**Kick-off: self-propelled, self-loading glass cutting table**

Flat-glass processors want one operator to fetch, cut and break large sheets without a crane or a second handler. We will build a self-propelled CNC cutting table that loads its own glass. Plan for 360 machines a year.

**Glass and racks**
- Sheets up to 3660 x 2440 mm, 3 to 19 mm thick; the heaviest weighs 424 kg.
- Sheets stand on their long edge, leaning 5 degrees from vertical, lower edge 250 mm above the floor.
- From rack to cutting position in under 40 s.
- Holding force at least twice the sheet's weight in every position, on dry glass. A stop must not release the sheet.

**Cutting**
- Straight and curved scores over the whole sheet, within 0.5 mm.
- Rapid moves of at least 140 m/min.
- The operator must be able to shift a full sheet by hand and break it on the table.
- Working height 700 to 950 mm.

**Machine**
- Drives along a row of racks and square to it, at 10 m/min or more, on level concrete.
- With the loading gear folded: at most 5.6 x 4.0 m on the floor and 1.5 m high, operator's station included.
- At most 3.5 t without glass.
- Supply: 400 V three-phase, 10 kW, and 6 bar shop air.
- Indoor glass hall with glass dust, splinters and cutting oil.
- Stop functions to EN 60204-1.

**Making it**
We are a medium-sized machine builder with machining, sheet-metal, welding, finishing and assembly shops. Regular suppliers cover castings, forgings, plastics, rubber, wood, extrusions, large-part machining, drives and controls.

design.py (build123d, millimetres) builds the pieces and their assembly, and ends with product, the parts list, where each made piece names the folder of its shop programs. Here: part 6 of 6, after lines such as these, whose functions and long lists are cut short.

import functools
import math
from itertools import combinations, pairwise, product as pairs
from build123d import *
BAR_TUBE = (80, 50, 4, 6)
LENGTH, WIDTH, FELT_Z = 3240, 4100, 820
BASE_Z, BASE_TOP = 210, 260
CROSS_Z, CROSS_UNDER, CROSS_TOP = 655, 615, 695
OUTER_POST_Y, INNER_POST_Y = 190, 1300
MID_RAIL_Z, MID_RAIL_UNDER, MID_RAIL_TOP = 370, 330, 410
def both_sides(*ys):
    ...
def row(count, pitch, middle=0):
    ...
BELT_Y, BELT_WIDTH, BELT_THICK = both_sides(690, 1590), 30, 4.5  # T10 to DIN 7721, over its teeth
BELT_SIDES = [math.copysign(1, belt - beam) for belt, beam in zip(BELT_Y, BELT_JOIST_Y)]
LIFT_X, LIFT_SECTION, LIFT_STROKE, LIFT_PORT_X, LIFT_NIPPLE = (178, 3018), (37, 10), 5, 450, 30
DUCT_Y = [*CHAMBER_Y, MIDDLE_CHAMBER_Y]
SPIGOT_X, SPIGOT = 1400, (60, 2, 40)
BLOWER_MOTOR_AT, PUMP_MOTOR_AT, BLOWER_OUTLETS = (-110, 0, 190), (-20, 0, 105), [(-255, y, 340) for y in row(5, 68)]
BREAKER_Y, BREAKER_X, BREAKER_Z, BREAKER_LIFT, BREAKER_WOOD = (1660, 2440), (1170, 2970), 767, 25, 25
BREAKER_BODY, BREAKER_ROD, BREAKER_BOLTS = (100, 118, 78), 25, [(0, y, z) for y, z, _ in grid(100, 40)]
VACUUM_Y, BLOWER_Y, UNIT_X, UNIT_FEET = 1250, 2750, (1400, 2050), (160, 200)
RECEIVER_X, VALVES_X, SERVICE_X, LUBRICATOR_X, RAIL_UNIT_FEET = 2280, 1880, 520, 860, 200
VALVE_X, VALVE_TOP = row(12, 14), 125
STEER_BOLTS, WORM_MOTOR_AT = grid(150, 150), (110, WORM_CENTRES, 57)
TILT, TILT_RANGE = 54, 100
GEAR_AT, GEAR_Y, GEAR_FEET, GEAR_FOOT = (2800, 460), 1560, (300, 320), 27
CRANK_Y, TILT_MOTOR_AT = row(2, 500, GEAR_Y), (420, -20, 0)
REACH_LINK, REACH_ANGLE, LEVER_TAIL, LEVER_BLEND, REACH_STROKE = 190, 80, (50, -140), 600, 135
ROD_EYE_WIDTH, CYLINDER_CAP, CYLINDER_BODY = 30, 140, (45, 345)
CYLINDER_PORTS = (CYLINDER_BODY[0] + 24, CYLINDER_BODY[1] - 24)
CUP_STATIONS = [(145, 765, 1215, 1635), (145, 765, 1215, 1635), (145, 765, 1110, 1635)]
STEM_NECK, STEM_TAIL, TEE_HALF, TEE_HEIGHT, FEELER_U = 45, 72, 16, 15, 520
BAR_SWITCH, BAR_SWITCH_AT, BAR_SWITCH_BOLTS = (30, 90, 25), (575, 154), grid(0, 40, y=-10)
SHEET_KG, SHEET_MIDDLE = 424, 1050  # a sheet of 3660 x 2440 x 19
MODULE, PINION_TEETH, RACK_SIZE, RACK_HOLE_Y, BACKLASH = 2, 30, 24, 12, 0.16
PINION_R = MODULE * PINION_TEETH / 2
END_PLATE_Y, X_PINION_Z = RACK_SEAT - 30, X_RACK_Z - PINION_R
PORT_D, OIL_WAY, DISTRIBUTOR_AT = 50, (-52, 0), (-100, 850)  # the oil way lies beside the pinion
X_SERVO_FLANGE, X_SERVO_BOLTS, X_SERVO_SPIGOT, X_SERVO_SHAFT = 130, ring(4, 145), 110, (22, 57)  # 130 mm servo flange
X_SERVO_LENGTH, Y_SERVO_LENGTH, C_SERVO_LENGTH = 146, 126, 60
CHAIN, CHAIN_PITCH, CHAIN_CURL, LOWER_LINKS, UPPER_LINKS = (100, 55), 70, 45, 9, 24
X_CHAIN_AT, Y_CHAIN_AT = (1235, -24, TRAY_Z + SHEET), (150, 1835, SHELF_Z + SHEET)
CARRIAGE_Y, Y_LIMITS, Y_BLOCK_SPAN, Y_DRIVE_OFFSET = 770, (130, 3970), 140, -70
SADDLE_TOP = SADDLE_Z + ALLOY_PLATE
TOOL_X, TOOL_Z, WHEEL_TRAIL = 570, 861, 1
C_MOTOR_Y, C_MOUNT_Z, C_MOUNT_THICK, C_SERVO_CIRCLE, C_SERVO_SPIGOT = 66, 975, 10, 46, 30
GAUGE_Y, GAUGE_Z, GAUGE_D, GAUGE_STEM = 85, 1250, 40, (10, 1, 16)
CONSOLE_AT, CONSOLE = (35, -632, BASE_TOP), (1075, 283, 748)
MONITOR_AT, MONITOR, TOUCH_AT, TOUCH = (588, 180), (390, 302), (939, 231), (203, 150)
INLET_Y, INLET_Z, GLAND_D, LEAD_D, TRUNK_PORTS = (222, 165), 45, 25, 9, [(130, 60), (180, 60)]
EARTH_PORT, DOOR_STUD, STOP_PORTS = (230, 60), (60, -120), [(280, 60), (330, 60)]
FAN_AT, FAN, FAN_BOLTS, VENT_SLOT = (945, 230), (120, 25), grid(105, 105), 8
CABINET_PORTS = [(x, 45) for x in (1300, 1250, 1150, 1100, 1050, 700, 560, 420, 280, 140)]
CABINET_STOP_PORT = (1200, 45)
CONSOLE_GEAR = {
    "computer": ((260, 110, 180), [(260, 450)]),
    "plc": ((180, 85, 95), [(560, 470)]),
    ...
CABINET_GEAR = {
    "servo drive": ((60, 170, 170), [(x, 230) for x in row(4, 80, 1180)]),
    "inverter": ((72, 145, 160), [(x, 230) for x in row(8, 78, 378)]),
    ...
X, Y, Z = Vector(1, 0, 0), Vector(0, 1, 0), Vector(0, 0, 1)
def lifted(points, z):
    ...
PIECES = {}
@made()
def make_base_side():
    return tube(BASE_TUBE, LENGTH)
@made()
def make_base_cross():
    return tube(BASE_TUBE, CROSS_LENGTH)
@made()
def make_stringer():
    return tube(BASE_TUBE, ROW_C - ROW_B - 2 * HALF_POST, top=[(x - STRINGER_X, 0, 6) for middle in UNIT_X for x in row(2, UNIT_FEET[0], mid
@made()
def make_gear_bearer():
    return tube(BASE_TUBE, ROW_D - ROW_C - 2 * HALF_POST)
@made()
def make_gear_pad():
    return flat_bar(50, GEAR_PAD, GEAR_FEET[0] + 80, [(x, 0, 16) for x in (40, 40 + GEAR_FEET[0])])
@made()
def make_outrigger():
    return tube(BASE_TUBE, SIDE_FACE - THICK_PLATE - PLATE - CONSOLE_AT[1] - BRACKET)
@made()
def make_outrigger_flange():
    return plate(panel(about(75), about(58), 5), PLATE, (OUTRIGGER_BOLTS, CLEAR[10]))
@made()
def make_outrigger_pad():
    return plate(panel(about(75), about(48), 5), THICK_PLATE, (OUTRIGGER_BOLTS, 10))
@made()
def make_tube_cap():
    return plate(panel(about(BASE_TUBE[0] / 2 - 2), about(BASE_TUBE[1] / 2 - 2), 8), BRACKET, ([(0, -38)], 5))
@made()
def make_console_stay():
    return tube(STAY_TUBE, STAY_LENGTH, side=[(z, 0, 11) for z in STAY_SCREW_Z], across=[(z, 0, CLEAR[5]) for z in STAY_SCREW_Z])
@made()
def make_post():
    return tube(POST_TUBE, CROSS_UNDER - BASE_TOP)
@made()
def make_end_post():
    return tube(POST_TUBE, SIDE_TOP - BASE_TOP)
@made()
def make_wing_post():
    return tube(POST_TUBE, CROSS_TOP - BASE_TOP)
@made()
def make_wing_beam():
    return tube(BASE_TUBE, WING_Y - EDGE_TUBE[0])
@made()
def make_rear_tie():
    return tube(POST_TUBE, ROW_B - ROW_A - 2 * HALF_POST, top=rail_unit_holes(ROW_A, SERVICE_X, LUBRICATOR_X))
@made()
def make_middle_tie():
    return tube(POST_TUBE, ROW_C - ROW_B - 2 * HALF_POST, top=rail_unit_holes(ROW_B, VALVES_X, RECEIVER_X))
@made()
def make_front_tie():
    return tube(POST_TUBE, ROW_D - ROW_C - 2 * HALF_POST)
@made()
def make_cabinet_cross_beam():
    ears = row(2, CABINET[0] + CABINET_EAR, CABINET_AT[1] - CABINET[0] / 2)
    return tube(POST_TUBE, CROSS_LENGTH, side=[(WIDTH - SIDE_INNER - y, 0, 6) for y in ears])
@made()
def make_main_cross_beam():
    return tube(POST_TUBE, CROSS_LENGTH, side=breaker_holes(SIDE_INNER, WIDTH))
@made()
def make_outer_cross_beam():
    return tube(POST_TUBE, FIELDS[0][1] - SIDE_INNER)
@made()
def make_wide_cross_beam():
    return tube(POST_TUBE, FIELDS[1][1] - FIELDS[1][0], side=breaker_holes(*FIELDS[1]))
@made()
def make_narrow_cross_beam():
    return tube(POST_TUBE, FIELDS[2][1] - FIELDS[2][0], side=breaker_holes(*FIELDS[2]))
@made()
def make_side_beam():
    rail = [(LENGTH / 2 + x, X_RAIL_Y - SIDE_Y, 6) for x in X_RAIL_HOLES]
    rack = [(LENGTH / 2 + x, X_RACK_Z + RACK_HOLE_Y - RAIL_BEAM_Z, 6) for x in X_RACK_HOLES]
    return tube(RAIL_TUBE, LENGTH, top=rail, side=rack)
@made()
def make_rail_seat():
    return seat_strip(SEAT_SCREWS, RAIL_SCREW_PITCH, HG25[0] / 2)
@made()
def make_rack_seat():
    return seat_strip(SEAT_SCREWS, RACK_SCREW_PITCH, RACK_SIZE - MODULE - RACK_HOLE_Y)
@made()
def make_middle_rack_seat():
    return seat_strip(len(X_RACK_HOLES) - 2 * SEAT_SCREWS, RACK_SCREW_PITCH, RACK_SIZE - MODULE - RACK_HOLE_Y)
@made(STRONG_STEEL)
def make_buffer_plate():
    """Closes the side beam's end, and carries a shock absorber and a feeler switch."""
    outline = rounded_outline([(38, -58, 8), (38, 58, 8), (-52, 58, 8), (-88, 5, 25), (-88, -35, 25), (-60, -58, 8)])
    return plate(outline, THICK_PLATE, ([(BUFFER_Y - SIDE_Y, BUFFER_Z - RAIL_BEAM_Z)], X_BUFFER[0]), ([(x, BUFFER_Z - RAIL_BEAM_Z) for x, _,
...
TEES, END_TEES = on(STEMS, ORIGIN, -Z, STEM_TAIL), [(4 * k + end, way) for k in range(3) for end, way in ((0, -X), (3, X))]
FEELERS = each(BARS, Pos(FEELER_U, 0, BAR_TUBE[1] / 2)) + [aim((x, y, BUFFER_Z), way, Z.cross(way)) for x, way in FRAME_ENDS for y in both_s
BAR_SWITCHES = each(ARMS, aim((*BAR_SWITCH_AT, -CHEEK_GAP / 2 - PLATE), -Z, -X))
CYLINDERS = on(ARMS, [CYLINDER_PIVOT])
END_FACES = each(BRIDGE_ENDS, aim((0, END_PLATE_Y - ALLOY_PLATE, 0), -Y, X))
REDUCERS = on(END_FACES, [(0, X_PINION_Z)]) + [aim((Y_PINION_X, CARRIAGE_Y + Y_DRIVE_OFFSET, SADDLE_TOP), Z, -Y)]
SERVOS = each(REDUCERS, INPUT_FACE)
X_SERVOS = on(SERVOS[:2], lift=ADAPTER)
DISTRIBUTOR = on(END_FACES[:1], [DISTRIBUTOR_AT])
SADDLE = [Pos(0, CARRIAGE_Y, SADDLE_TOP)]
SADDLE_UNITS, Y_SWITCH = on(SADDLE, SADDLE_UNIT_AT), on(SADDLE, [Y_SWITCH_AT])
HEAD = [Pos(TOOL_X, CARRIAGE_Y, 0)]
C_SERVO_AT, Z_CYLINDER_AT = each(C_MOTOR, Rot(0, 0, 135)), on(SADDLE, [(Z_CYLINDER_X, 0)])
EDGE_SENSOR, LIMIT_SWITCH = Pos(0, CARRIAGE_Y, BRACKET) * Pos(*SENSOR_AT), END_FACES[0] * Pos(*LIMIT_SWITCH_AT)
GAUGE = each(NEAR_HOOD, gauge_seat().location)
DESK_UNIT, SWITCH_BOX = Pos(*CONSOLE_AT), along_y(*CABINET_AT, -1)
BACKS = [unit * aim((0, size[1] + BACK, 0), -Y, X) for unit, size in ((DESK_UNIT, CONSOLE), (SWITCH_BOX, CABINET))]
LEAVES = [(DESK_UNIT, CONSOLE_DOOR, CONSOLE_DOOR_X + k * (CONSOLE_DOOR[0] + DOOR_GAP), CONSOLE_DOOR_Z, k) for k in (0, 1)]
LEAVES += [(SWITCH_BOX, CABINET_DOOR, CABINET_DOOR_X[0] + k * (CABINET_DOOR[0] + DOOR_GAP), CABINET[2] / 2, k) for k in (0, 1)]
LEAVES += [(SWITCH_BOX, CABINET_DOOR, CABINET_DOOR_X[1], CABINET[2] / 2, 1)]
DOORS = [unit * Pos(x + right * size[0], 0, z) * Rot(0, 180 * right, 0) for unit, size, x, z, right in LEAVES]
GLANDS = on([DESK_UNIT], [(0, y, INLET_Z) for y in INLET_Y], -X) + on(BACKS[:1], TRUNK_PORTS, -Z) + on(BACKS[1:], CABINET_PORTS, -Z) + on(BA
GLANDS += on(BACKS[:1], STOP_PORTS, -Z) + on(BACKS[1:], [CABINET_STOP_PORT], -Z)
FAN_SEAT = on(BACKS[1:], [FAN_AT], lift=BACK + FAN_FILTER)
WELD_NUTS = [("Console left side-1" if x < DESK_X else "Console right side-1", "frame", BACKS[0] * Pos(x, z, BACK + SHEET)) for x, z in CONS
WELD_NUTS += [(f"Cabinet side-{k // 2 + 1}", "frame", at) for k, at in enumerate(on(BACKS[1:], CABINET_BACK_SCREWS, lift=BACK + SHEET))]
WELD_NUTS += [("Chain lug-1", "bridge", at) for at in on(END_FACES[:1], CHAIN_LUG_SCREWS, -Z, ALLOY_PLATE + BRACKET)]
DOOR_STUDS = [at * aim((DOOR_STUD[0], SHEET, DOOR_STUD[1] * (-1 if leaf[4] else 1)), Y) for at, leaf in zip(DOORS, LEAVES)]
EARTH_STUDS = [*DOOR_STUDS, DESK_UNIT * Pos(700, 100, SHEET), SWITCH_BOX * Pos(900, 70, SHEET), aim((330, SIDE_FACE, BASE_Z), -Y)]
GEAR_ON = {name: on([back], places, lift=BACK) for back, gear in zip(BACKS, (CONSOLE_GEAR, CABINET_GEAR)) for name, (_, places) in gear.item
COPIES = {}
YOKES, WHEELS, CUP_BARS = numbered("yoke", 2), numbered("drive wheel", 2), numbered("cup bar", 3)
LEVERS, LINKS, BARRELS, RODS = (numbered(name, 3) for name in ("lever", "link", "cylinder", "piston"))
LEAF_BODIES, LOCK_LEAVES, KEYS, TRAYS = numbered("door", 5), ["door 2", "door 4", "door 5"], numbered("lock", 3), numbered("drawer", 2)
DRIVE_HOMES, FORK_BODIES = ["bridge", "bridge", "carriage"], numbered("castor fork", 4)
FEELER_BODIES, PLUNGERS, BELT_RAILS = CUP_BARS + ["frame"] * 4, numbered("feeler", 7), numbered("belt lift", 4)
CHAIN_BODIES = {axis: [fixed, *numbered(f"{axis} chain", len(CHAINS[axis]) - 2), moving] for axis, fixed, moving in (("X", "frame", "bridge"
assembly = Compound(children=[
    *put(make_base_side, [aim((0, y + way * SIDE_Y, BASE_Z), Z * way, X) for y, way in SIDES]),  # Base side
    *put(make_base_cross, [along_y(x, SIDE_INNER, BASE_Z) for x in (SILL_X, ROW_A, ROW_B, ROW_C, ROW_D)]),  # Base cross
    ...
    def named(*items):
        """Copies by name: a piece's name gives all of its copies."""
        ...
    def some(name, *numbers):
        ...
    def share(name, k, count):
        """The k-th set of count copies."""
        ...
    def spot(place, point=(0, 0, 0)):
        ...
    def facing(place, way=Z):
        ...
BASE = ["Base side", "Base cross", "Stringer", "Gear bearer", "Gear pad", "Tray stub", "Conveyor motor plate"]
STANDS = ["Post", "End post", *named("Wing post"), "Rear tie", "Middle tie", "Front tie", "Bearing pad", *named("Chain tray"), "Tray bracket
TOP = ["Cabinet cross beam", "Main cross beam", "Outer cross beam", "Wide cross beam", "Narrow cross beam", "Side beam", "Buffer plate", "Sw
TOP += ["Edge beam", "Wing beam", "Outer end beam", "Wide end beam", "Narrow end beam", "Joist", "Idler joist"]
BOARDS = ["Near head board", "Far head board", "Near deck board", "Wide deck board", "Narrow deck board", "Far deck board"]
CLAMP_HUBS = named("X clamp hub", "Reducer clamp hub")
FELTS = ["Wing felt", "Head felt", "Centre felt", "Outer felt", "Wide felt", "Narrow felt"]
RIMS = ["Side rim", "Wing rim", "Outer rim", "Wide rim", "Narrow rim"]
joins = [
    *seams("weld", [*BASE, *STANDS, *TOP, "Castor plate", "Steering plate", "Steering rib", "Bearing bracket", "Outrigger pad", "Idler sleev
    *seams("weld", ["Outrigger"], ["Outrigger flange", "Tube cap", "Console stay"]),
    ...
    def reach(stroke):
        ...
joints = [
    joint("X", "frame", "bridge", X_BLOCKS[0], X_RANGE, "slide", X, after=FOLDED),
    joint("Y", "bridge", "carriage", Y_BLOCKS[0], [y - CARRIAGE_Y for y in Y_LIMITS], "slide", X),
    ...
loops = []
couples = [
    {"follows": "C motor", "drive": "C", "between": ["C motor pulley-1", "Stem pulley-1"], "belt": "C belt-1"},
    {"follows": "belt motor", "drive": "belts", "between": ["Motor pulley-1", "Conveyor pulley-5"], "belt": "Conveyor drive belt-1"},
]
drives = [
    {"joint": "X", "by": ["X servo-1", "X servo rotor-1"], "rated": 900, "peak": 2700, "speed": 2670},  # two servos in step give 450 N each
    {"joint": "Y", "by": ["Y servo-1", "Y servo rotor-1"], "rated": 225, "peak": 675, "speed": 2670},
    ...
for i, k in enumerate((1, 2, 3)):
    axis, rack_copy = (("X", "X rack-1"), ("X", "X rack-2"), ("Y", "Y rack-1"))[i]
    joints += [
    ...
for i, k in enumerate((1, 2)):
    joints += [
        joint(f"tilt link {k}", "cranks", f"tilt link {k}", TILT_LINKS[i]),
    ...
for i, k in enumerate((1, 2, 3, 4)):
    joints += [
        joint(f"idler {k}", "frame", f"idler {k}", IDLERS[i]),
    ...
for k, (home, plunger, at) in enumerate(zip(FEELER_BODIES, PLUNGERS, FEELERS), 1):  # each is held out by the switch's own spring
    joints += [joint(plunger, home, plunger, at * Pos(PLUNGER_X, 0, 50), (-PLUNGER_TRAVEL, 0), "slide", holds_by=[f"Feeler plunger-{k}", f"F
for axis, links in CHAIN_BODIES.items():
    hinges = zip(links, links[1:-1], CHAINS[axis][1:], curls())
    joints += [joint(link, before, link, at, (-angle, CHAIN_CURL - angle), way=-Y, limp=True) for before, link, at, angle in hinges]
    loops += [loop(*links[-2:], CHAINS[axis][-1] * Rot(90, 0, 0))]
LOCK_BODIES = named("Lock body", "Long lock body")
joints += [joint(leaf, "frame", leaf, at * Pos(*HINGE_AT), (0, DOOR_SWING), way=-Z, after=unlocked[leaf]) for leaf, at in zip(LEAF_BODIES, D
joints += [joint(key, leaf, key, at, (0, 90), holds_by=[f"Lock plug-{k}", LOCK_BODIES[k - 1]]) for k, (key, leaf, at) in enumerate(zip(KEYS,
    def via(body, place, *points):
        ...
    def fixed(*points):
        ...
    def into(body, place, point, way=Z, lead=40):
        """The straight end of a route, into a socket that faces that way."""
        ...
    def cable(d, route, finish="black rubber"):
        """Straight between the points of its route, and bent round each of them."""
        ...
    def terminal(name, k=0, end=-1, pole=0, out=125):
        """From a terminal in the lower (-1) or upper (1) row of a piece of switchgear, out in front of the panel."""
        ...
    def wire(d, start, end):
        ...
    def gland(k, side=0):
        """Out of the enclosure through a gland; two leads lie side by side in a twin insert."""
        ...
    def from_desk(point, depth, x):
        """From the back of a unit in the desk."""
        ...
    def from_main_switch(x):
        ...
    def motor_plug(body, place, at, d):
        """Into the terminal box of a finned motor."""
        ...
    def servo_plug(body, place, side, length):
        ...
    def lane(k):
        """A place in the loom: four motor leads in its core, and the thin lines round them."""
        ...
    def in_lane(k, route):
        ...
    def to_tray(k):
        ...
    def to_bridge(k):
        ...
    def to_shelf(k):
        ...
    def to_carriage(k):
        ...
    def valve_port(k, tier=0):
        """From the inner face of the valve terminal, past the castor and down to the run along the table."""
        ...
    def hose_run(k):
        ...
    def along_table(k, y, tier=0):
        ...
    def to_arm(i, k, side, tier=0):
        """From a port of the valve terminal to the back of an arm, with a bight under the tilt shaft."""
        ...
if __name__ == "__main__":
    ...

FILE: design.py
    def node_socket(x, z):
        return into("frame", RAIL_UNITS[1], (x, -40, z), -Y)

    def tee_port(i, station, way):
        return into(CUP_BARS[i], TEES[4 * i + station], (way * TEE_HALF, 0, TEE_HEIGHT), X * way)

    def hub_socket(k):
        return into("carriage", SADDLE_UNITS[2], HUB_SOCKETS[k], lead=HOOD_RUN - SADDLE_TOP - HUB_SOCKETS[k][2])

    FLOOR_RUN, TRAY_RUN, LOOM_Y, RISER_Y, COVER_RUN, HOOD_RUN = 290, X_CHAIN_AT[2] + CHAIN[1] / 2, -54, END_PLATE_Y + 14, END_PLATE_Y - 55, 1300
    TIER = 12  # signal leads lie above the hoses
    AIR, VACUUM, OIL, EARTH = "#2f7fe0 plastic", "#f4501e plastic", "#d9cf9f plastic", "#9fb42c plastic"

    # Rails: 400 V three-phase, neutral and earth: mains lead, inlet terminals, main switch, 32 A breaker, and from there three branches.
    #   Drives: contactor, 25 A fuses, terminal strip, power trunk (4 mm2), cabinet terminals, then a breaker ahead of every lead (1.5 mm2):
    #     10 A for inverters 1 and 2, for 3 to 5, and for 7 and 8; at 230 V, spread over the phases, 13, 13, 10 and 2 A for the servo drives and 1 A for the fan.
    #   Vacuum pump: 6 A fuses and inverter 6, ahead of the contactor, so that a stop doesn't let the glass go.
    #   24 V: 4 A fuses, 20 A power supply, two 6 A fuses, terminal strip, then computer, PLC, screens, receiver, safety relay and both bus cables.
    # Stop: the button and the remote's stop output lie in both channels of the safety relay (EN 60204-1, category 1).
    #   At once it takes the 24 V from the terminal's air zone and the head valve, opens the dump valve, tells the PLC, and orders every drive's
    #   quick stop: the reach cylinders lock on their check valves, bars and belts sink, the head lifts, and the bridge stands in 0.2 s.
    #   After 1 s it opens the safe-torque-off inputs and the contactor, and the brakes fall in. The vacuum valves stay as they are.
    # Servo drives 1 to 4 (8 A, 24 A peak): far X, near X, Y and C servo; a hybrid cable each, for power and encoder, through the drag chains.
    # Inverters 1 to 8 (4.2 A, 6.3 A peak): conveyor, blower, far steering, far travel, tilt, vacuum pump, near steering and near travel
    #   motor; a screened cable each, with the cores of brake, encoder and limit cams.
    # PLC: the desk's buttons; bus cables to the drives and to the valve terminal. Its node reads seven feelers, three bar switches, the three
    #   reach transducers, the reed switches of four breaking cylinders, the vacuum switches of six cup circuits and the tank, the air pressure switch
    #   and the X limit switch; it runs the lubrication pump and the blower's valve, and feeds the hub on the saddle: edge sensor, oiler, regulator,
    #   head valve, head cylinder sensor and Y limit switch.
    # Interlocks: a sheet is lifted only while every circuit in use has its vacuum; if one fades, the touch panel sounds and the arms lay the sheet down.
    #   The proportional valves keep the three reach transducers within 3 mm of each other. X runs only with arms, cup bars and breaking bars down.
    # The bridge and the carriage are earthed by the earth cores of their motor leads.
    mains = fixed((376, -1195, 8), (78, -757, 8), (-150, -467, 8), (-150, -467, BASE_TOP + INLET_Z))
    cables = [
        wire(15, mains + gland(2)[:1] + fixed((200, -530, 350)), terminal("terminal strip", pole=-2.5, out=185)),
        wire(12, from_main_switch(15), terminal("terminal strip", end=1, pole=-3.5, out=200)),
        wire(12, from_main_switch(-15), terminal("breaker", out=220)),
        wire(12, terminal("breaker", end=1, pole=1), terminal("contactor", end=1)),
        wire(7, terminal("breaker", end=1, pole=-1, out=150), terminal("fuse block", end=1, pole=-0.5, out=150)),
        wire(7, terminal("fuse block", pole=-0.5, out=155), terminal("power supply", out=155)),
        wire(12, terminal("contactor", out=140), terminal("fuse block", pole=-4.5, out=140)),
        wire(12, terminal("fuse block", end=1, pole=-4.5, out=180), terminal("terminal strip", end=1, pole=-5, out=180)),
        wire(7, terminal("power supply", pole=2), terminal("fuse block", end=1, pole=4.5)),
        wire(7, terminal("fuse block", pole=4.5), terminal("terminal strip", pole=-4)),
        *[wire(5, terminal("terminal strip", end=1, pole=k - 2, out=140), terminal(name, out=140)) for k, name in enumerate(("safety relay", "computer", "plc", "radio receiver"))],
        wire(5, terminal("safety relay", end=1, pole=-0.5), terminal("contactor", end=1, pole=2, out=140)),
        wire(5, terminal("safety relay", end=1, pole=-2, out=160), terminal("plc", pole=3.5, out=160)),
        wire(5, terminal("safety relay", end=1, pole=2, out=170), terminal("radio receiver", pole=2, out=170)),
        wire(7, terminal("breaker", end=1, pole=-2.5, out=165), terminal("fuse block", end=1, pole=2, out=165)),
        wire(5, terminal("computer", pole=4), terminal("plc", pole=-5, out=135)),
        wire(5, terminal("radio receiver", pole=-2, out=140), terminal("plc", pole=5, out=140)),
        wire(LEAD_D, via("frame", GLANDS[0], (0, 0, 30), (0, 0, -70)) + fixed((105, -490, 420)), terminal("computer", pole=-5)),  # the network lead ends at the gland; its coupler isn't drawn
        wire(7, from_desk(MONITOR_AT, 40, 420), terminal("computer", end=1, pole=4)),
        wire(6, from_desk(TOUCH_AT, 40, 700), terminal("plc", end=1, pole=5)),
        *[wire(5, from_desk(at, 45, 620 + 10 * k), terminal("safety relay", end=1, pole=0.5) if k == 3 else terminal("plc", end=1, pole=k - 3)) for k, at in enumerate(BUTTONS)],
        wire(15, terminal("terminal strip", out=165) + via("frame", BACKS[0], (*TRUNK_PORTS[0], 165)) + gland(3) + fixed((165, 450, 305), (450, 450, 305)), terminal("cabinet terminals", out=235) + via("frame", BACKS[1], (*CABINET_PORTS[0], 235)) + gland(5)),
        wire(LEAD_D, terminal("plc", pole=-2, out=150) + via("frame", BACKS[0], (*TRUNK_PORTS[1], 150)) + gland(4, 1) + fixed((215, 400, 305), (500, 400, 305)), terminal("servo drive", 3, pole=2) + gland(6)),
        cable(LEAD_D, terminal("plc", pole=2, out=140) + via("frame", BACKS[0], (*TRUNK_PORTS[1], 140)) + gland(4, -1) + fixed((215, 110, 316), (1700, 110, 316), (1700, 110, 440)) + node_socket(-60, 30)),
    ]

    # Branches in the cabinet, the vacuum pump's own feed, and the stop circuit
    def to_cabinet(side):
        x = CONSOLE_AT[0] + STOP_PORTS[0][0]
        return via("frame", BACKS[0], (*STOP_PORTS[0], 150 + 10 * side)) + gland(16, side) + fixed((x - 60, 300, 305 + 6 * side), (560, 300, 305 + 6 * side)) + gland(18, side)[::-1]

    def to_air_units(side):
        return via("frame", BACKS[0], (*STOP_PORTS[1], 150 + 10 * side)) + gland(17, side) + fixed((CONSOLE_AT[0] + STOP_PORTS[1][0], 90 + 5 * side, 330))

    STOPPED = [("inverter", k) for k in range(8) if k != 5]
    cables += [
        wire(12, terminal("cabinet terminals", end=1, pole=-3), terminal("inverter breakers", pole=-3)),
        wire(12, terminal("cabinet terminals", end=1, pole=5, out=145), terminal("servo breakers", pole=5, out=145)),
        *[wire(10, terminal("inverter breakers", end=1, pole=n - 5.5, out=250 - 12 * n), terminal(*drive, end=1, pole=1, out=250 - 12 * n)) for n, drive in enumerate(STOPPED)],
        *[wire(8, terminal("servo breakers", end=1, pole=3 - 2 * k, out=195 + 12 * k), terminal("servo drive", k, end=1, pole=1, out=195 + 12 * k)) for k in range(4)],
        wire(LEAD_D, terminal("fuse block", pole=2, out=160) + to_cabinet(-1) + via("frame", BACKS[1], (*CABINET_STOP_PORT, 215)), terminal("inverter", 5, pole=2, out=215)),
        wire(LEAD_D, terminal("safety relay", pole=-2, out=175) + to_cabinet(1), terminal("cabinet terminals", pole=5)),
        *[wire(5, terminal(*a, pole=-1, out=200), terminal(*b, pole=-2, out=200)) for a, b in pairwise([*STOPPED, ("cabinet terminals", 0), *[("servo drive", k) for k in range(4)]])],
        cable(7, terminal("safety relay", pole=-1, out=190) + to_air_units(-1) + fixed((VALVES_X - 40, 85, 330), (VALVES_X - 40, 85, MID_RAIL_TOP + 22)) + node_socket(-40, 22)[1:]),
        cable(7, terminal("safety relay", pole=1, out=200) + to_air_units(1) + fixed((SERVICE_X + 35, 95, 345)) + into("frame", RAIL_UNITS[2], (35, -28, 128), -Y, 65)),
    ]

    # Fan, and the earth wires: from the earth bar to casing and frame, from the trunk's earth core to the cabinet, and round the hinge to each door
    studs = [into(body, at, (0, 0, 14), lead=25) for body, at in zip(LEAF_BODIES + ["frame"] * 3, EARTH_STUDS)]
    cables += [
        wire(5, terminal("servo breakers", end=1, pole=5), into("frame", FAN_SEAT[0], (-42, 54, FAN[1]))[::-1]),
        cable(6, terminal("terminal strip", pole=4.5) + studs[5], EARTH),
        cable(LEAD_D, terminal("terminal strip", pole=3.5) + via("frame", BACKS[0], (*EARTH_PORT, 125)) + gland(15) + studs[7], EARTH),
        cable(6, terminal("cabinet terminals", pole=3, out=210) + studs[6], EARTH),
    ]
    for stud, at, (unit, *_) in zip(studs, DOOR_STUDS, LEAVES):
        bight = (at * Pos(0, 0, 60)).position
        cables += [cable(4, stud[::-1] + fixed((bight.X, bight.Y, BASE_TOP + 20)) + studs[5 if unit is DESK_UNIT else 6], EARTH)]

    # Gear motors, blower and pump
    steering = [motor_plug("frame", at, WORM_MOTOR_AT, 110) for at in STEER_MOTORS]
    travel = [motor_plug(yoke, at, WORM_MOTOR_AT, 150) for yoke, at in zip(YOKES, TRAVEL_MOTORS)]
    motor_routes = [
        gland(14) + fixed((600, 2100, FLOOR_RUN), (600, 3143, FLOOR_RUN), (600, 3143, 565)) + motor_plug("frame", BELT_DRIVE, WORM_MOTOR_AT, 150),
        gland(13) + fixed((620, 2500, FLOOR_RUN), (2240, 2500, FLOOR_RUN), (2240, 2845, 450)) + motor_plug("frame", FLOOR_UNITS[0], BLOWER_MOTOR_AT, 160),
        gland(12, 1) + fixed((640, 1800, FLOOR_RUN), (640, 3450, FLOOR_RUN), (2860, 3450, FLOOR_RUN)) + steering[1],
        gland(12, -1) + fixed((650, 1800, FLOOR_RUN), (650, 3440, FLOOR_RUN), (2520, 3440, FLOOR_RUN)) + travel[1],
        gland(11) + fixed((1900, GEAR_Y, FLOOR_RUN), (1900, GEAR_Y, 535)) + motor_plug("frame", GEAR, TILT_MOTOR_AT, 160),
        gland(10) + fixed((1580, 1420, FLOOR_RUN)) + motor_plug("frame", FLOOR_UNITS[1], PUMP_MOTOR_AT, 120),
        gland(9, 1) + fixed((530, 660, FLOOR_RUN), (2570, 660, FLOOR_RUN)) + steering[0],
        gland(9, -1) + fixed((540, 670, FLOOR_RUN), (2760, 670, FLOOR_RUN)) + travel[0],
    ]
    cables += [cable(LEAD_D, terminal("inverter", k) + via("frame", GEAR_ON["inverter"][k], (0, -150, 170)) + route) for k, route in enumerate(motor_routes)]

    # Bridge and head
    far_end = via("bridge", Location(), (240, 200, 1012), (240, WIDTH - 200, 1012), (150, WIDTH, 1034), (150, WIDTH + 176, 1034), (380, WIDTH + 176, 1020))
    servo_routes = [
        gland(8, 1) + to_tray(0) + to_shelf(0) + far_end + servo_plug("bridge", X_SERVOS[1], X_SERVO_FLANGE, X_SERVO_LENGTH),
        gland(8, -1) + to_tray(1) + to_bridge(1) + servo_plug("bridge", X_SERVOS[0], X_SERVO_FLANGE, X_SERVO_LENGTH),
        gland(7, 1) + to_tray(2) + to_carriage(2) + via("carriage", SADDLE[0], (490, -30, HOOD_RUN - SADDLE_TOP)) + servo_plug("carriage", SERVOS[2], 80, Y_SERVO_LENGTH),
        gland(7, -1) + to_tray(3) + to_carriage(3) + via("carriage", HEAD[0], (0, C_MOTOR_Y, HOOD_RUN), (80, C_MOTOR_Y, 1150)) + servo_plug("head", C_SERVO_AT[0], 40, C_SERVO_LENGTH),
    ]
    cables += [cable(LEAD_D, terminal("servo drive", k) + via("frame", GEAR_ON["servo drive"][k], (0, -150, 195)) + route) for k, route in enumerate(servo_routes)]
    from_valves = [in_lane(k, fixed(*lifted([(VALVES_X, OUTER_POST_Y - 40 - lane(k).Y), (VALVES_X, 100), (1040, 100), (1040, LOOM_Y)], 444), (1140, LOOM_Y, TRAY_RUN))) for k in (4, 5, 6)]
    hub_leads = [
        via("carriage", SADDLE[0], (600, -75, HOOD_RUN - SADDLE_TOP), (600, -75, -110)) + into("carriage", EDGE_SENSOR, (0, 0, 35)),
        via("carriage", SADDLE_UNITS[0], (-45, 0, HOOD_RUN - SADDLE_TOP)) + into("carriage", SADDLE_UNITS[0], (-15, 0, 20), -X, 30),
        into("carriage", SADDLE_UNITS[1], (-12, 12, 99)),
        into("carriage", Z_CYLINDER_AT[0], (-8, 0, Z_CYLINDER_TOP), lead=80),
        into("carriage", SADDLE_UNITS[3], (0, 20, 40), lead=150),
        into("carriage", Y_SWITCH[0], (0, 0, LIMIT_LENGTH - Y_LIMIT_REACH), lead=150),
    ]
    cables += [
        cable(5, from_valves[0] + to_bridge(4) + via("bridge", Location(), (170, -235, 665), (345, -235, 655)) + into("bridge", LIMIT_SWITCH, (0, 0, LIMIT_LENGTH - X_LIMIT_REACH))),
        cable(6, from_valves[1] + to_carriage(5) + hub_socket(0)),
        *[cable(4, hub_socket(k)[::-1] + lead) for k, lead in enumerate(hub_leads, 1)],
        cable(6, from_valves[2] + to_carriage(6) + into("carriage", SADDLE_UNITS[3], (0, 7, 40), lead=140), AIR),
        cable(6, into("carriage", SADDLE_UNITS[3], (0, -6, 40), lead=135)[::-1] + into("carriage", SADDLE_UNITS[1], (12, 12, 99), lead=76), AIR),
        cable(6, into("carriage", SADDLE_UNITS[3], (11, -15, 20), X)[::-1] + into("carriage", Z_CYLINDER_AT[0], (14, 0, 8), X), AIR),
        cable(6, into("carriage", SADDLE_UNITS[1], (12, -12, 99), lead=85)[::-1] + into("carriage", Z_CYLINDER_AT[0], (3, 0, Z_CYLINDER_TOP), lead=75), AIR),
        cable(4, into("carriage", SADDLE_UNITS[1], (-12, -12, 99), lead=120)[::-1] + via("carriage", GAUGE[0], (74, 0, -55)) + into("carriage", GAUGE[0], (0, 0, -GAUGE_STEM[2]), -Z, 25), AIR),
        cable(4, via("carriage", SADDLE_UNITS[0], (15, 0, 20), (170, -20, 20), (185, -30, -90)) + via("head", HEAD[0], (30, 0, 940), (30, 0, 895), (9, 0, 868)), OIL),
    ]

    # Oil: from the pump through the X chain to the distributor, and on to the teeth of each pinion
    outlets = [into("bridge", DISTRIBUTOR[0], (x, 0, 20), lead=20)[::-1] for x in row(4, 11)]
    nozzles = [via(body, at, (side * OIL_WAY[0], 0, 45), (side * OIL_WAY[0], 0, -31), (-side * (PINION_R + MODULE + 1), 0, -31)) for body, at, side in zip(DRIVE_HOMES, REDUCERS, (1, -1, 1))]
    onward, pump = len(to_bridge(7)) + 1, into("frame", RAIL_UNITS[3], (40, -50, 130), -Y)[::-1]
    cables += [
        cable(4, pump + in_lane(7, fixed((1000, LOOM_Y, 470), (1140, LOOM_Y, TRAY_RUN))) + to_bridge(7) + outlets[0][::-1], OIL),
        cable(4, outlets[3] + nozzles[0], OIL),
        cable(4, outlets[1] + to_shelf(6)[onward:] + in_lane(5, far_end[:-1]) + via("bridge", Location(), (170, WIDTH + 150, 770)) + nozzles[1], OIL),
        cable(4, outlets[2] + to_carriage(7)[onward:] + nozzles[2], OIL),
    ]

    # Air, vacuum and switches under the table
    cables += [
        cable(12, into("frame", RAIL_UNITS[2], (70, 0, 128), X)[::-1] + fixed((700, 290, 560), (2100, 290, 560)) + into("frame", RAIL_UNITS[0], (-72, 0, 185), -X), AIR),
        cable(12, into("frame", RAIL_UNITS[0], (-72, 30, 18), -X)[::-1] + into("frame", RAIL_UNITS[1], (88, 22, 35), X), AIR),
        cable(14, into("frame", FLOOR_UNITS[1], (-100, 0, 255))[::-1] + fixed((1300, 1100, 500), (1900, 1100, 500)) + into("frame", FLOOR_UNITS[2], (-80, 0, 215)), VACUUM),
        cable(14, into("frame", FLOOR_UNITS[2], (80, 0, 215))[::-1] + fixed((2130, 168, 515)) + into("frame", RAIL_UNITS[1], (88, -22, 35), X), VACUUM),
        cable(6, into("frame", RAIL_UNITS[3], (0, -50, 145), -Y, 30)[::-1] + node_socket(-75, 45)),
        cable(5, into("frame", RAIL_UNITS[2], (35, 0, 150))[::-1] + fixed((640, 110, 590), (VALVES_X - 50, 110, 590)) + node_socket(-50, 48)),
        cable(5, along_table(3, VACUUM_Y, 1) + fixed((hose_run(3), VACUUM_Y, 540), (UNIT_X[1], VACUUM_Y + 40, 540)) + into("frame", FLOOR_UNITS[2], (0, 0, 230))),
        cable(5, along_table(8, BLOWER_Y - 215, 1) + fixed((UNIT_X[1] - 165, BLOWER_Y - 215, FLOOR_RUN + TIER)) + into("frame", FLOOR_UNITS[0], (-165, -175, 330), -Y)),
        *[cable(3, via("frame", at, (0, 0, 26), (0, 0, 45), (0, -62, 45), (0, -62, 55 - VALVE_TOP), (0, -40, 55 - VALVE_TOP))) for at in VACUUM_SWITCHES],
    ]
    for outlet, y, x in zip(BLOWER_OUTLETS, sorted(DUCT_Y), (1660, 1590, 1520, 1590, 1660)):
        start = into("frame", FLOOR_UNITS[0], outlet, -X, 60)[::-1]
        cables += [cable(SPIGOT[0], start + fixed((x, BLOWER_Y + outlet[1], 560), (x - 30, y, 560), (SPIGOT_X, y, 560), (SPIGOT_X, y, CROSS_TOP - SPIGOT[2])))]
    for k, at in enumerate(BREAKERS):
        x, half = at.position.X, BREAKER_BODY[1] / 2
        for d, tier, port, finish in ((8, 0, (0, half, -25), AIR), (4, 1, (20, half, 10), "black rubber")):
            y, z = at.position.Y + half + 25 + TIER * tier, 480 + TIER * tier
            route = along_table(0, y, tier) + fixed((hose_run(0), y, z), (x + port[0], y, z))
            cables += [cable(d, route + into("frame", at, port, Y, 25 + TIER * tier), finish)]
    for at, y, side in zip(BELT_LIFTERS, BELT_Y, BELT_SIDES):
        across = fixed((1800, 420, 590), (LIFT_PORT_X, 420, 590), (LIFT_PORT_X, y + 40 * side, 590), (LIFT_PORT_X, y + 40 * side, 750))
        cables += [cable(8, valve_port(0, 2)[:1] + fixed((1800, 420, 464)) + across + into("frame", at, (LIFT_PORT_X, 0, -LIFT_NIPPLE), -Z, 30), AIR)]
    for at, (x, y) in zip(FEELERS[3:], pairs((LENGTH + 37, -37), both_sides(90))):
        across = fixed((2120, 110, 600), (2120, y, 600), (x, y, 600))
        cables += [cable(6, node_socket(60, 45)[::-1] + across + into("frame", at, (0, -16, 25), -Y))]

    # Loading arms: two cylinder hoses, two vacuum circuits, and the leads of feeler, transducer and bar switch on each
    for i, (at, bar) in enumerate(zip(ARMS, BARS)):
        for k, (x, side) in enumerate(zip(CYLINDER_PORTS, (24, -24)), 1):
            cables += [cable(10, to_arm(i, 5 * i + k, side) + via(BARRELS[i], CYLINDERS[i], (x - 60, -110, side)) + into(BARRELS[i], CYLINDERS[i], (x, -CYLINDER_CAP / 2 - 14, 0), -Y, 30), AIR)]
        up_arm = [to_arm(i, 5 * i + k, side) + via("arms", at, (95, 0, side), (66, 70, side), (70, 112, side), (1040, 112, side)) for k, side in ((3, 12), (4, -12), (5, 0))]
        bights = [via(CUP_BARS[i], at, (1130, 130, 12)), via(CUP_BARS[i], at, (1200, 120, -25), (1290, 200, -25), (1200, 262, -25))]
        for route, bight, (first, last) in zip(up_arm, bights, ((2, 3), (1, 0))):
            way, sag = last - first, via(CUP_BARS[i], at, ((CUP_STATIONS[i][first] + CUP_STATIONS[i][last]) / 2, 280, 0))
            cables += [cable(10, route + bight + tee_port(i, first, -way), VACUUM), cable(10, tee_port(i, first, way)[::-1] + sag + tee_port(i, last, -way), VACUUM)]
        lead = via("arms", at, (330, 112, 0), (380, 230, 0)) + via(CUP_BARS[i], bar, (420, 48, -35), (420, 48, 60)) + into(CUP_BARS[i], FEELERS[i], (-23, 0, 30), -X)
        round_cheek = via("arms", at, (240, -85, -34), (290, -75, -64), (300, 80, -64), (BAR_SWITCH_AT[0], 80, -64))
        cables += [
            cable(7, up_arm[2][:-1] + lead),
            cable(5, to_arm(i, 5 * i + 1, 34, 1) + into(BARRELS[i], CYLINDERS[i], (CYLINDER_BODY[0] + 40, -CYLINDER_CAP / 2 - 4, 34), -X, 60)),
            cable(5, to_arm(i, 5 * i + 2, -34, 1) + round_cheek + via("arms", BAR_SWITCHES[i], (0, -BAR_SWITCH[1] / 2, 13))),
        ]

    # ============================================================ order of assembly
    def step(items, way=Z, travel=1500, then=()):
        """then: further moves, from the place outward."""
        route = {"path": [list(move) for move in (Vector(*way) * travel, *then)]} if then else {"from": list(way), "travel": travel}
        return {"put": named(*([items] if isinstance(items, str) else items)), **route}

    def fit(items, travel=60, way=Z, then=()):
        """Steps that bring each copy in along its own axis."""
        ways = {}
        for copy in named(*([items] if isinstance(items, str) else items)):
            ways.setdefault(tuple(facing(COPIES[copy]["place"], way)), []).append(copy)
        return [step(batch, direction, travel, then) for direction, batch in ways.items()]

    def lay(*items):
        return [step(item) for item in items]

    def group(name, first, steps, way=Z, travel=1500, then=()):
        """Built aside, then put in as one."""
        return [{"group": name, "steps": [{"put": named(*([first] if isinstance(first, str) else first))}, *steps]}, step(f"@{name}", way, travel, then)]

    def pair(name, k, travel=150):
        return [step(copy, way, travel) for copy, way in zip(share(name, k, 2), (-Y, Y))]

    def nuts(*numbers):
        return [*fit(some("Pin washer", *numbers), 30), *fit(some("Pin nut", *numbers), 30)]

    def bushes(k):
        return [step(share("Pivot bush", k, 4)[i::2], way, 40) for i, way in enumerate((-Y, Y))]

    def fork(kind, k, hub, way, travel):
        return [*group(f"{kind} {k}", f"Hub-{hub}", pair(f"{kind} plate", k), way, travel), *fit(f"Hub pin-{hub}", 130)]

    def arm(k, way):
        weldment = [step(f"Arm cheek-{2 * k - 1}", -Y, 150), step(f"Arm web-{k}", Y, 150), step(f"Arm cheek-{2 * k}", Y, 150), step(share("Pivot sleeve", k, 2), Y, 150), *bushes(k)]
        return [*group(f"arm {k}", f"Hub-{k}", weldment, way), *fit(f"Hub pin-{k}", 130)]

    def tilt_bearing(k, way):
        return step([f"Tilt bearing-{k}", f"Tilt bearing ring-{k}"], way)

    def linkage(k):
        out = facing(ARMS[0], Y)
        cups = [c for c in named("Blue suction cup", "Red suction cup") if COPIES[c]["body"] == CUP_BARS[k - 1]]
        bar = [*fit(f"Bar cap-{k}"), step(share("Pivot sleeve", k + 3, 2), Y, 150), *bushes(k + 3)]
        for n in range(4 * k - 3, 4 * k + 1):
            bar += group(f"stem {n}", f"Cup stem-{n}", [*fit(f"Stem setting nut-{n}", 100, -Z), *fit(f"Flow stop valve-{n}")], out, 100)
        feeler = [f"Feeler switch-{k}", f"Feeler plunger-{k}"]
        for items in (share("Stem nut", k, 4), share("Hose tee", k, 4), share("Tee plug", k, 2), cups, feeler, share("Feeler screw", k, 2), f"Bar dog-{k}", share("Bar dog screw", k, 2)):
            bar += fit(items, 100)
        return [
            step([f"Reach cylinder-{k}", f"Reach cylinder barrel-{k}", f"Reach piston rod-{k}"], facing(ARMS[0], -Y), 200),
            *fit(f"Cylinder pin-{k}", 130),
            step([f"Reach lever-{2 * k}", f"Reach link-{2 * k}"], Y, 20),
            *fit(some("Link pin", 2 * k - 1, 3 * k + 4), 160),
            *group(f"cup bar {k}", f"Cup bar-{k}", bar, out, 300),
            step(share("Eye spacer", k, 2), facing(ARMS[0], -Y), 100),
            *fit(some("Link pin", 2 * k, 3 * k + 5, 3 * k + 6), 160),
            step([f"Reach lever-{2 * k - 1}", f"Reach link-{2 * k - 1}"], -Y, 40),
        ]

    def wheel_drive(k):
        yoke = [*fit(f"Steering hub-{k}"), step([f"Yoke leg-{k}", f"Yoke bearing leg-{k}"], -Z, 50), step(share("Yoke web", k, 2), -Z, 260)]
        axle = [f"Travel motor-{k}", f"Travel motor shaft-{k}"], share("Gear motor screw", k + 1, 4), f"Axle spacer-{k}", [f"Axle bearing-{k}", f"Axle bearing ring-{k}"]
        yoke += [step(f"Drive wheel-{k}", -Z, 200), *fits(*axle, share("Axle bearing screw", k, 2), f"Wheel washer-{k}", f"Wheel screw-{k}", travel=160)]
        return [
            step([f"Slewing outer ring-{k}", f"Slewing inner ring-{k}"], -Z, 100),
            *fit(share("Slewing ring screw", k, 10)),
            *group(f"yoke {k}", f"Yoke top-{k}", yoke, -Z, 300),
            *fit(share("Yoke screw", k, 10), 200, then=[X * 1200]),
            *fit([f"Steering motor-{k}", f"Steering motor shaft-{k}"], 160, then=[X * 1200]),
            *fit(share("Steering motor screw", k, 4), 130),
        ]

    def servo_drive(k, *motor):
        steps = [*fit(f"Pinion-{k}", 60, -Z), *fit(f"Pinion set screw-{k}"), *fits(*motor, travel=180), *fit(f"Clamp screw-{k}")]
        return [*group(f"servo drive {k}", [f"Reducer-{k}", f"Reducer output-{k}", CLAMP_HUBS[k - 1]], steps, facing(REDUCERS[k - 1]), 60), *fit(share("Reducer screw", k, 4), 40)]

    def bridge_end(k):
        steps = fits(*[share(name, k, 4) for name in ("Cover post", "Cover post screw")])
        return [*group(f"bridge end {k}", f"End plate-{k}", steps, facing(END_FACES[k - 1]), 200), *fits(share("Beam screw", k, 4), share("Beam dowel", k, 2))]

    def hung(k, leaf, unit):
        """The coated leaf goes into its opening, and its pins are driven in from inside."""
        inward = Vector(*facing(unit, Y))
        steps = [step(share("Hinge barrel", k, 2), inward, 50), *fit(f"Earth stud-{k}")]
        away = [inward * 40, Vector(*facing(DOORS[k - 1], X)) * 80, inward * 400]
        return [*group(f"door {k}", leaf, steps, -inward, 150), *fit(share("Hinge pin", k, 2), 60, -Z, away)]

    def locks(*numbers):
        body = [LOCK_BODIES[k - 1] for k in numbers]
        plug, nut, cam, washer, screw = (some(name, *numbers) for name in ("Lock plug", "Lock nut", "Lock cam", "Cam washer", "Cam screw"))
        return [*fit(body + plug), *fit(nut), *fit(cam, 30, -Z), *fit(washer), *fit(screw)]

    def nuts_on(*hosts):
        return [nut for nut, (host, _, _) in zip(named("Weld nut"), WELD_NUTS) if host in named(*hosts)]

    def glands(*numbers):
        return [*fit(some("Cable gland", *numbers)), *fit(some("Gland nut", *numbers), 20)]

    def drawer_in(k, tray):
        steps = [*[step(copy, way, 50) for copy, way in zip(share("Drawer side", k, 2), (-X, X))], *fit(f"Drawer pull-{k}"), *fit(share("Pull screw", k, 2))]
        return group(f"drawer {k}", tray, steps, -Y, 300)

    def fits(*items, travel=60, then=()):
        return [s for item in items for s in fit(item, travel, then=then)]

    def belt_bearing(k):
        return [f"Conveyor bearing-{k}", f"Conveyor bearing ring-{k}"]

    loader = [*arm(2, Y), tilt_bearing(3, Y), tilt_bearing(4, Y), *arm(3, Y), tilt_bearing(2, -Y), *fork("Rocker", 2, 5, -Y, 1500), *fork("Rocker", 1, 4, -Y, 1500), tilt_bearing(1, -Y), *arm(1, -Y)]
    loader += [*fits("Tilt ring set screw", "Bar switch", "Bar switch screw"), *linkage(1), *linkage(2), *linkage(3), *nuts(*range(1, 19))]
    belt_shaft = [step(item, -Y) for item in ("Conveyor pulley-2", belt_bearing(2), belt_bearing(1), "Conveyor pulley-1")]
    belt_shaft += [step(item, Y) for item in ("Conveyor pulley-3", belt_bearing(3), "Conveyor pulley-5", belt_bearing(4), "Conveyor pulley-4")]
    belt_shaft += fits("Conveyor ring set screw", "Pulley pin")
    spindle = [step(item, -Z, 60) for item in (["Head bearing outer-2", "Head bearing inner-2"], "Bearing spacer", ["Head bearing outer-1", "Head bearing inner-1"], "Bearing retainer")]
    spindle += [*fit("Retainer screw"), *group("tool stem", "Tool stem", fit("Holder pin"), -Z, 120), *fits("Stem pulley", "Tool stem nut"), step(["Wheel holder", "Scoring wheel"], -Z, 30), *fit(some("Head set screw", 1, 2))]
    c_drive = [*fits(["C servo", "C servo rotor"], "C servo screw", "C servo nut", travel=100), step("C motor pulley", -Z, 30), *fit("Head set screw-3")]
    head = [step("Z block", -X, 50), *fit("Z block screw"), *group("spindle", "Spindle housing", spindle, X, 100), *group("C drive", "C motor mount", c_drive, X, 100), *fit("Head screw")]
    head += [{"put": ["C belt-1"], "in_place": "wound"}, *fit("Z rod extension")]  # the belt goes over the flanges while the motor is slid in
    beam = [*fits("Y rail", "Y rail screw", "Y rack", "Y rack screw"), step(some("Y block", 2, 4), -Y, 1100), step(some("Y block", 1, 3), -Y, 1100)]
    beam += [step("Chain shelf", -X, 100), *fits("Shelf screw", "Y switch dog", "Y dog screw"), step("Y stop block"), *fits("Y stop screw", "Y buffer", travel=80), *fits("Apron", share("Y block screw", 2, 8), "Z rail", "Z rail screw")]
    beam += [step("Sensor bracket", X, 60), *fits(some("Bracket screw", 7, 8), "Edge sensor"), *group("head", "Head slide", head, Z, 250)]
    beam += [*fits("Saddle", share("Y block screw", 1, 8), "Apron screw", "Tow bracket", "Hood bracket", share("Bracket screw", 1, 6))]
    beam += [*fits(["Z cylinder", "Z piston rod"], "Oiler", "Pressure regulator", "Sensor hub", "Head valve", "Saddle unit screw", "Y limit switch", travel=100)]
    beam += [*servo_drive(3, ["Y servo", "Y servo rotor"], share("Servo screw", 3, 4)), *bridge_end(1), *bridge_end(2)]
    console = [step("Console left side", -X, 100), step("Console right side", X, 100), *fits(nuts_on("Console left side", "Console right side"), "Earth stud-6"), step(share("Hinge block", 1, 4))]
    console += [*lay("Console mullion", "Drawer shelf", "Console ledge", "Desk cheek", "Desk panel"), *fit("Door magnet-1"), *glands(1, 2)]
    console += [step(["Drawer track", "Drawer carriage"], Z, 20, then=[X * 30, Y * 400]), *fit("Track screw", then=[X * 30, Y * 400])]
    console += [*drawer_in(1, "Small drawer"), *drawer_in(2, "Keyboard drawer"), *fit("Guide screw", 95, then=[X * 30, Y * 400])]
    console += [*hung(1, "Console door", DESK_UNIT), *hung(2, "Console lock door", DESK_UNIT), *locks(1)]
    console += fits(["Monitor", "Monitor screen"], ["Touch panel", "Touch screen"], "Signal lamp", "Usb socket", "Start button", "Speed knob", "Selector switch", "Stop button", "Desk screw")
    console += fits("Screen screw", "Button nut", "Desk nut", then=[X * -35, Y * 400])
    console_gear = fits(*[name.capitalize() for name in CONSOLE_GEAR], "Console gear screw", "Main switch handle", "Main switch") + glands(3, 4, 15, 16, 17)
    console += [*group("console back", "Console back", console_gear, Y, 200), *fit(share("Back panel screw", 1, 5))]
    for k in (1, 2):
        console += group(f"outrigger {k}", f"Outrigger-{k}", [step(f"Outrigger flange-{k}", Y, 50), *fit(f"Tube cap-{k}"), step(f"Console stay-{k}")], Y, 700)
    console += fit("Stay screw")
    cabinet = [step([*some("Hinge block", *range(5, 11)), "Cabinet mullion"], X, 300), step("Cabinet side-1", Y, 100), step("Cabinet side-2", -Y, 100)]
    cabinet += fits(nuts_on("Cabinet side"), "Earth stud-7", "Door magnet-2")
    cabinet += [*hung(3, "Cabinet door", SWITCH_BOX), *hung(4, "Cabinet lock door-1", SWITCH_BOX), *hung(5, "Cabinet lock door-2", SWITCH_BOX), *locks(2, 3)]
    cabinet_gear = fits("Outlet mat", *[name.capitalize() for name in CABINET_GEAR], "Cabinet gear screw", "Fan filter", "Cabinet fan", "Fan screw") + glands(*range(5, 15), 18)
    cabinet += [*group("cabinet back", "Cabinet back", cabinet_gear, X, 200), *fit(some("Back panel screw", 6, 7, 8, 9))]
    FROM_BELOW = Z * -700  # the frame stands on trestles
    # Each weldment is coated after its last seam, before bought units go on
    order = [
        {"put": ["Base cross-1"]},
        *lay("Base side", some("Base cross", 2, 3, 4, 5), *BASE[2:], *STANDS),
        step(["Castor plate", "Steering plate"], -Z, 50),
        *lay("Steering rib", *TOP),
        step("Bearing bracket", -X, 300),
        *fits("Outrigger pad", "Idler sleeve", "Earth stud-8"),
        *[s for k in (1, 2, 3, 4) for s in group(f"air chamber {k}", f"Air chamber-{k}", [*lay(f"Chamber extension-{k}", share("Chamber end", k, 2)), *fit(f"Duct spigot-{k}")])],
        *group("middle chamber", "Middle chamber", [*lay("Middle extension", "Middle chamber end"), *fit("Duct spigot-5")]),
        *[step([f"Castor top-{k}", swivel, f"Castor wheel-{k}"], facing(CASTORS[k - 1], Y), 250) for k, swivel in zip((1, 3, 2, 4), named("Castor fork", "Sprung castor fork"))],
        *fit("Castor screw"),
        *[step(share("Breaking cylinder", k, 2) + share("Breaking piston rod", k, 2), way, 28, then=[Z * 1500]) for k, way in ((1, -Y), (2, Y))],
        *fit("Breaking cylinder screw", 120, then=[Z * -120, Y * -3000]),
        *wheel_drive(1),
        *wheel_drive(2),
        *group("tilt drive", ["Tilt motor", "Tilt motor shaft"], [*fork("Crank", 1, 6, -Y, 150), *fork("Crank", 2, 7, Y, 150)], X, 1400),
        *fit(some("Tilt motor screw", 1, 3), 50, then=[Y * -70, FROM_BELOW]),
        *fit(some("Tilt motor screw", 2, 4), 50, then=[Y * 70, FROM_BELOW]),
        *fits("Blower", "Air receiver", "Valve terminal", "Air filter", "Lubrication pump", travel=5, then=[Y * 450, FROM_BELOW]),
        *fits("Vacuum pump", "Vacuum tank", travel=5, then=[Y * -450, FROM_BELOW]),
        *fit(share("Unit screw", 1, 12), 20, then=[X * 2200]),
        *fit(some("Unit screw", *range(13, 21)), 25, then=[Y * -400]),
        *fit("Vacuum switch", 20, then=[Y * -400]),
        *lay("Breaking bar", "Breaking bar screw", "Breaking strip", "Breaking felt"),
        *group("loader", "Tilt shaft", loader, X),
        *fits("Tilt bearing washer", "Tilt bearing screw"),
        *[s for k in (1, 2) for s in group(f"tilt link {k}", f"Tilt link-{k}", fit(share("Pivot bush", 12 + k, 2)), X, 700)],
        *fit("Crank pin", 80),
        *nuts(19, 20, 21, 22),
        *fits(["Conveyor motor", "Conveyor motor shaft"], share("Gear motor screw", 1, 4), "Motor pulley-1", "Pulley set screw", travel=100),
        *group("belt shaft", "Conveyor shaft", belt_shaft),
        *fits("Conveyor bearing washer", "Conveyor bearing screw", ["Idler pulley", "Idler stud"], travel=74),
        *fit("Idler nut", 25),
        *group("cabinet", "Cabinet shell", cabinet, -X, 400),
        *fit("Cabinet screw"),
        *[step(item, Z, 40) for item in (*BOARDS, "Deck screw", ["Belt lifter", "Lifter rail"], *RIMS, *FELTS)],
        {"put": named("Transfer belt", "Conveyor drive belt"), "in_place": "threaded"},  # threaded open, then welded endless
        *fits("X rail", "X rail screw", "X rack", "X rack screw"),  # pressed against the shoulders of their seats
        step("X block", -X, 600),
        *fits("Bridge foot", "X block screw"),
        *group("bridge", "Bridge beam", beam),
        *fits("Foot screw", "Foot dowel"),  # the dowel holes are reamed once the pinion seats are gauged to the racks
        step(share("X stop block", 1, 2), -Z, 70, then=[Y * -150]),
        *group("chain lug", "Chain lug", fit(nuts_on("Chain lug")), -Z, 70, then=[Y * -150]),
        step(share("X stop block", 2, 2), -Z, 70, then=[Y * 150]),
        *fits("X stop screw", "Chain lug screw", "X limit switch", "Cable grommet", "Oil distributor"),
        *[s for k in (1, 2) for s in servo_drive(k, f"Motor adapter-{k}", share("Servo screw", k, 4), [f"X servo-{k}", f"X servo rotor-{k}"], share("X servo screw", k, 4))],
        *fits("End cover", "Cover window", "Cover washer", "Cover screw", travel=200),
        *fit("Buffer", 80, -Z),
        *fits(some("Feeler switch", 4, 5, 6, 7) + some("Feeler plunger", 4, 5, 6, 7), some("Feeler screw", *range(7, 15)), travel=15),
        *group("far hood", "Far hood", [step("Far visor", X, 300)], Y, 200),
        *[{"put": links, "in_place": "threaded"} for links in (named("Chain anchor"), named("Chain link")[::2], named("Chain link")[1::2])],  # snapped together link by link
        *fit(share("Chain screw", 1, 4), 20, then=[Y * -400]),
        *fit(share("Chain screw", 2, 4), 90, then=[X * -400]),
        *group("near hood", "Near hood", [step("Near visor", X, 300), *fits("Pressure gauge", "Gauge nut", travel=30)], -Y, 200),
        *fits("Hood washer", "Hood screw"),
        *group("console", "Console front", console, -Y, 400),
        *fit("Outrigger screw"),
    ]

    def traverse(axis, start, end):
        """Steady moves of an axis, in each of which its drag chain rolls on by one link."""
        stride = 2 * CHAIN_PITCH * (1 if end > start else -1)
        for travel in range(start + stride, end + stride, stride):
            hinges = zip(CHAIN_BODIES[axis][1:-2], curls(travel), curls())
            yield {"move": {axis: travel, **{link: now - drawn for link, now, drawn in hinges}}, "seconds": 0.1, "steady": True}

    bodies = {"frame": []}
    for copy, facts in COPIES.items():
        bodies.setdefault(facts["body"], []).append(copy)

    product = {
        "name": "CNC glass cutting table with loading arms",
        "yearly": 360,
        "pieces": PIECES,
        "bodies": bodies,
        "joins": joins,
        "joints": joints,
        "loops": loops,
        "couples": couples,
        "drives": drives,
        "bends": [list(pair) for pair in zip(named("Transfer belt"), named("Lifter rail"))],
        "rolls": {"along": [0, 1, 0], "wheels": [[f"travel {k}", f"Drive wheel-{k}"] for k in (1, 2)] + [[f"castor wheel {k}", f"Castor wheel-{k}"] for k in (1, 2, 3, 4)]},  # steered, it also runs along x and turns on the spot
        "tools": [{"on": "Wheel holder-1", "at": [TOOL_X, CARRIAGE_Y, TOOL_Z], "payload_kg": 0}]
        + [{"on": f"Cup bar-{k}", "at": spot(bar, (SHEET_MIDDLE, 0, BAR_TUBE[1] / 2)), "payload_kg": SHEET_KG / 3} for k, bar in enumerate(BARS, 1)],
        "cables": cables,
        "order": order,
        "show": [
            {"move": {"tilt": 42, "roll": 200}, "seconds": 0.9},
            {"move": reach(-50), "seconds": 0.3},  # off the rack; drawn right in, the sheet would meet the table's edge
            {"move": {"tilt": -TILT}, "seconds": 1.3},
            {"move": reach(-REACH_STROKE), "seconds": 0.4},
            {"move": dict.fromkeys(BELT_RAILS, LIFT_STROKE), "seconds": 0.15},
            {"move": {"belts": -360}, "seconds": 0.4},
            {"move": dict.fromkeys(BELT_RAILS, 0), "seconds": 0.15},
            {"move": {"Z": -35}, "seconds": 0.2},
            *traverse("X", 0, 1120),
            {"move": {"C": 90}, "seconds": 0.2},
            *traverse("Y", 0, 700),
            {"move": {"Z": 0, "break 1": BREAKER_LIFT, "break 2": BREAKER_LIFT}, "seconds": 0.4},
            {"move": {"break 1": 0, "break 2": 0}, "seconds": 0.3},
        ],
        "carries": [{"on": named(*FELTS), "newtons": round(9.81 * SHEET_KG)}],  # a full sheet of 19 mm glass
        "tolerances": {"together": [["End plate", "Bridge foot"], ["End plate", "Bridge beam"]]},
        "spec": {"grams": 3000000, "volts": 400, "watts": 10000},
    }
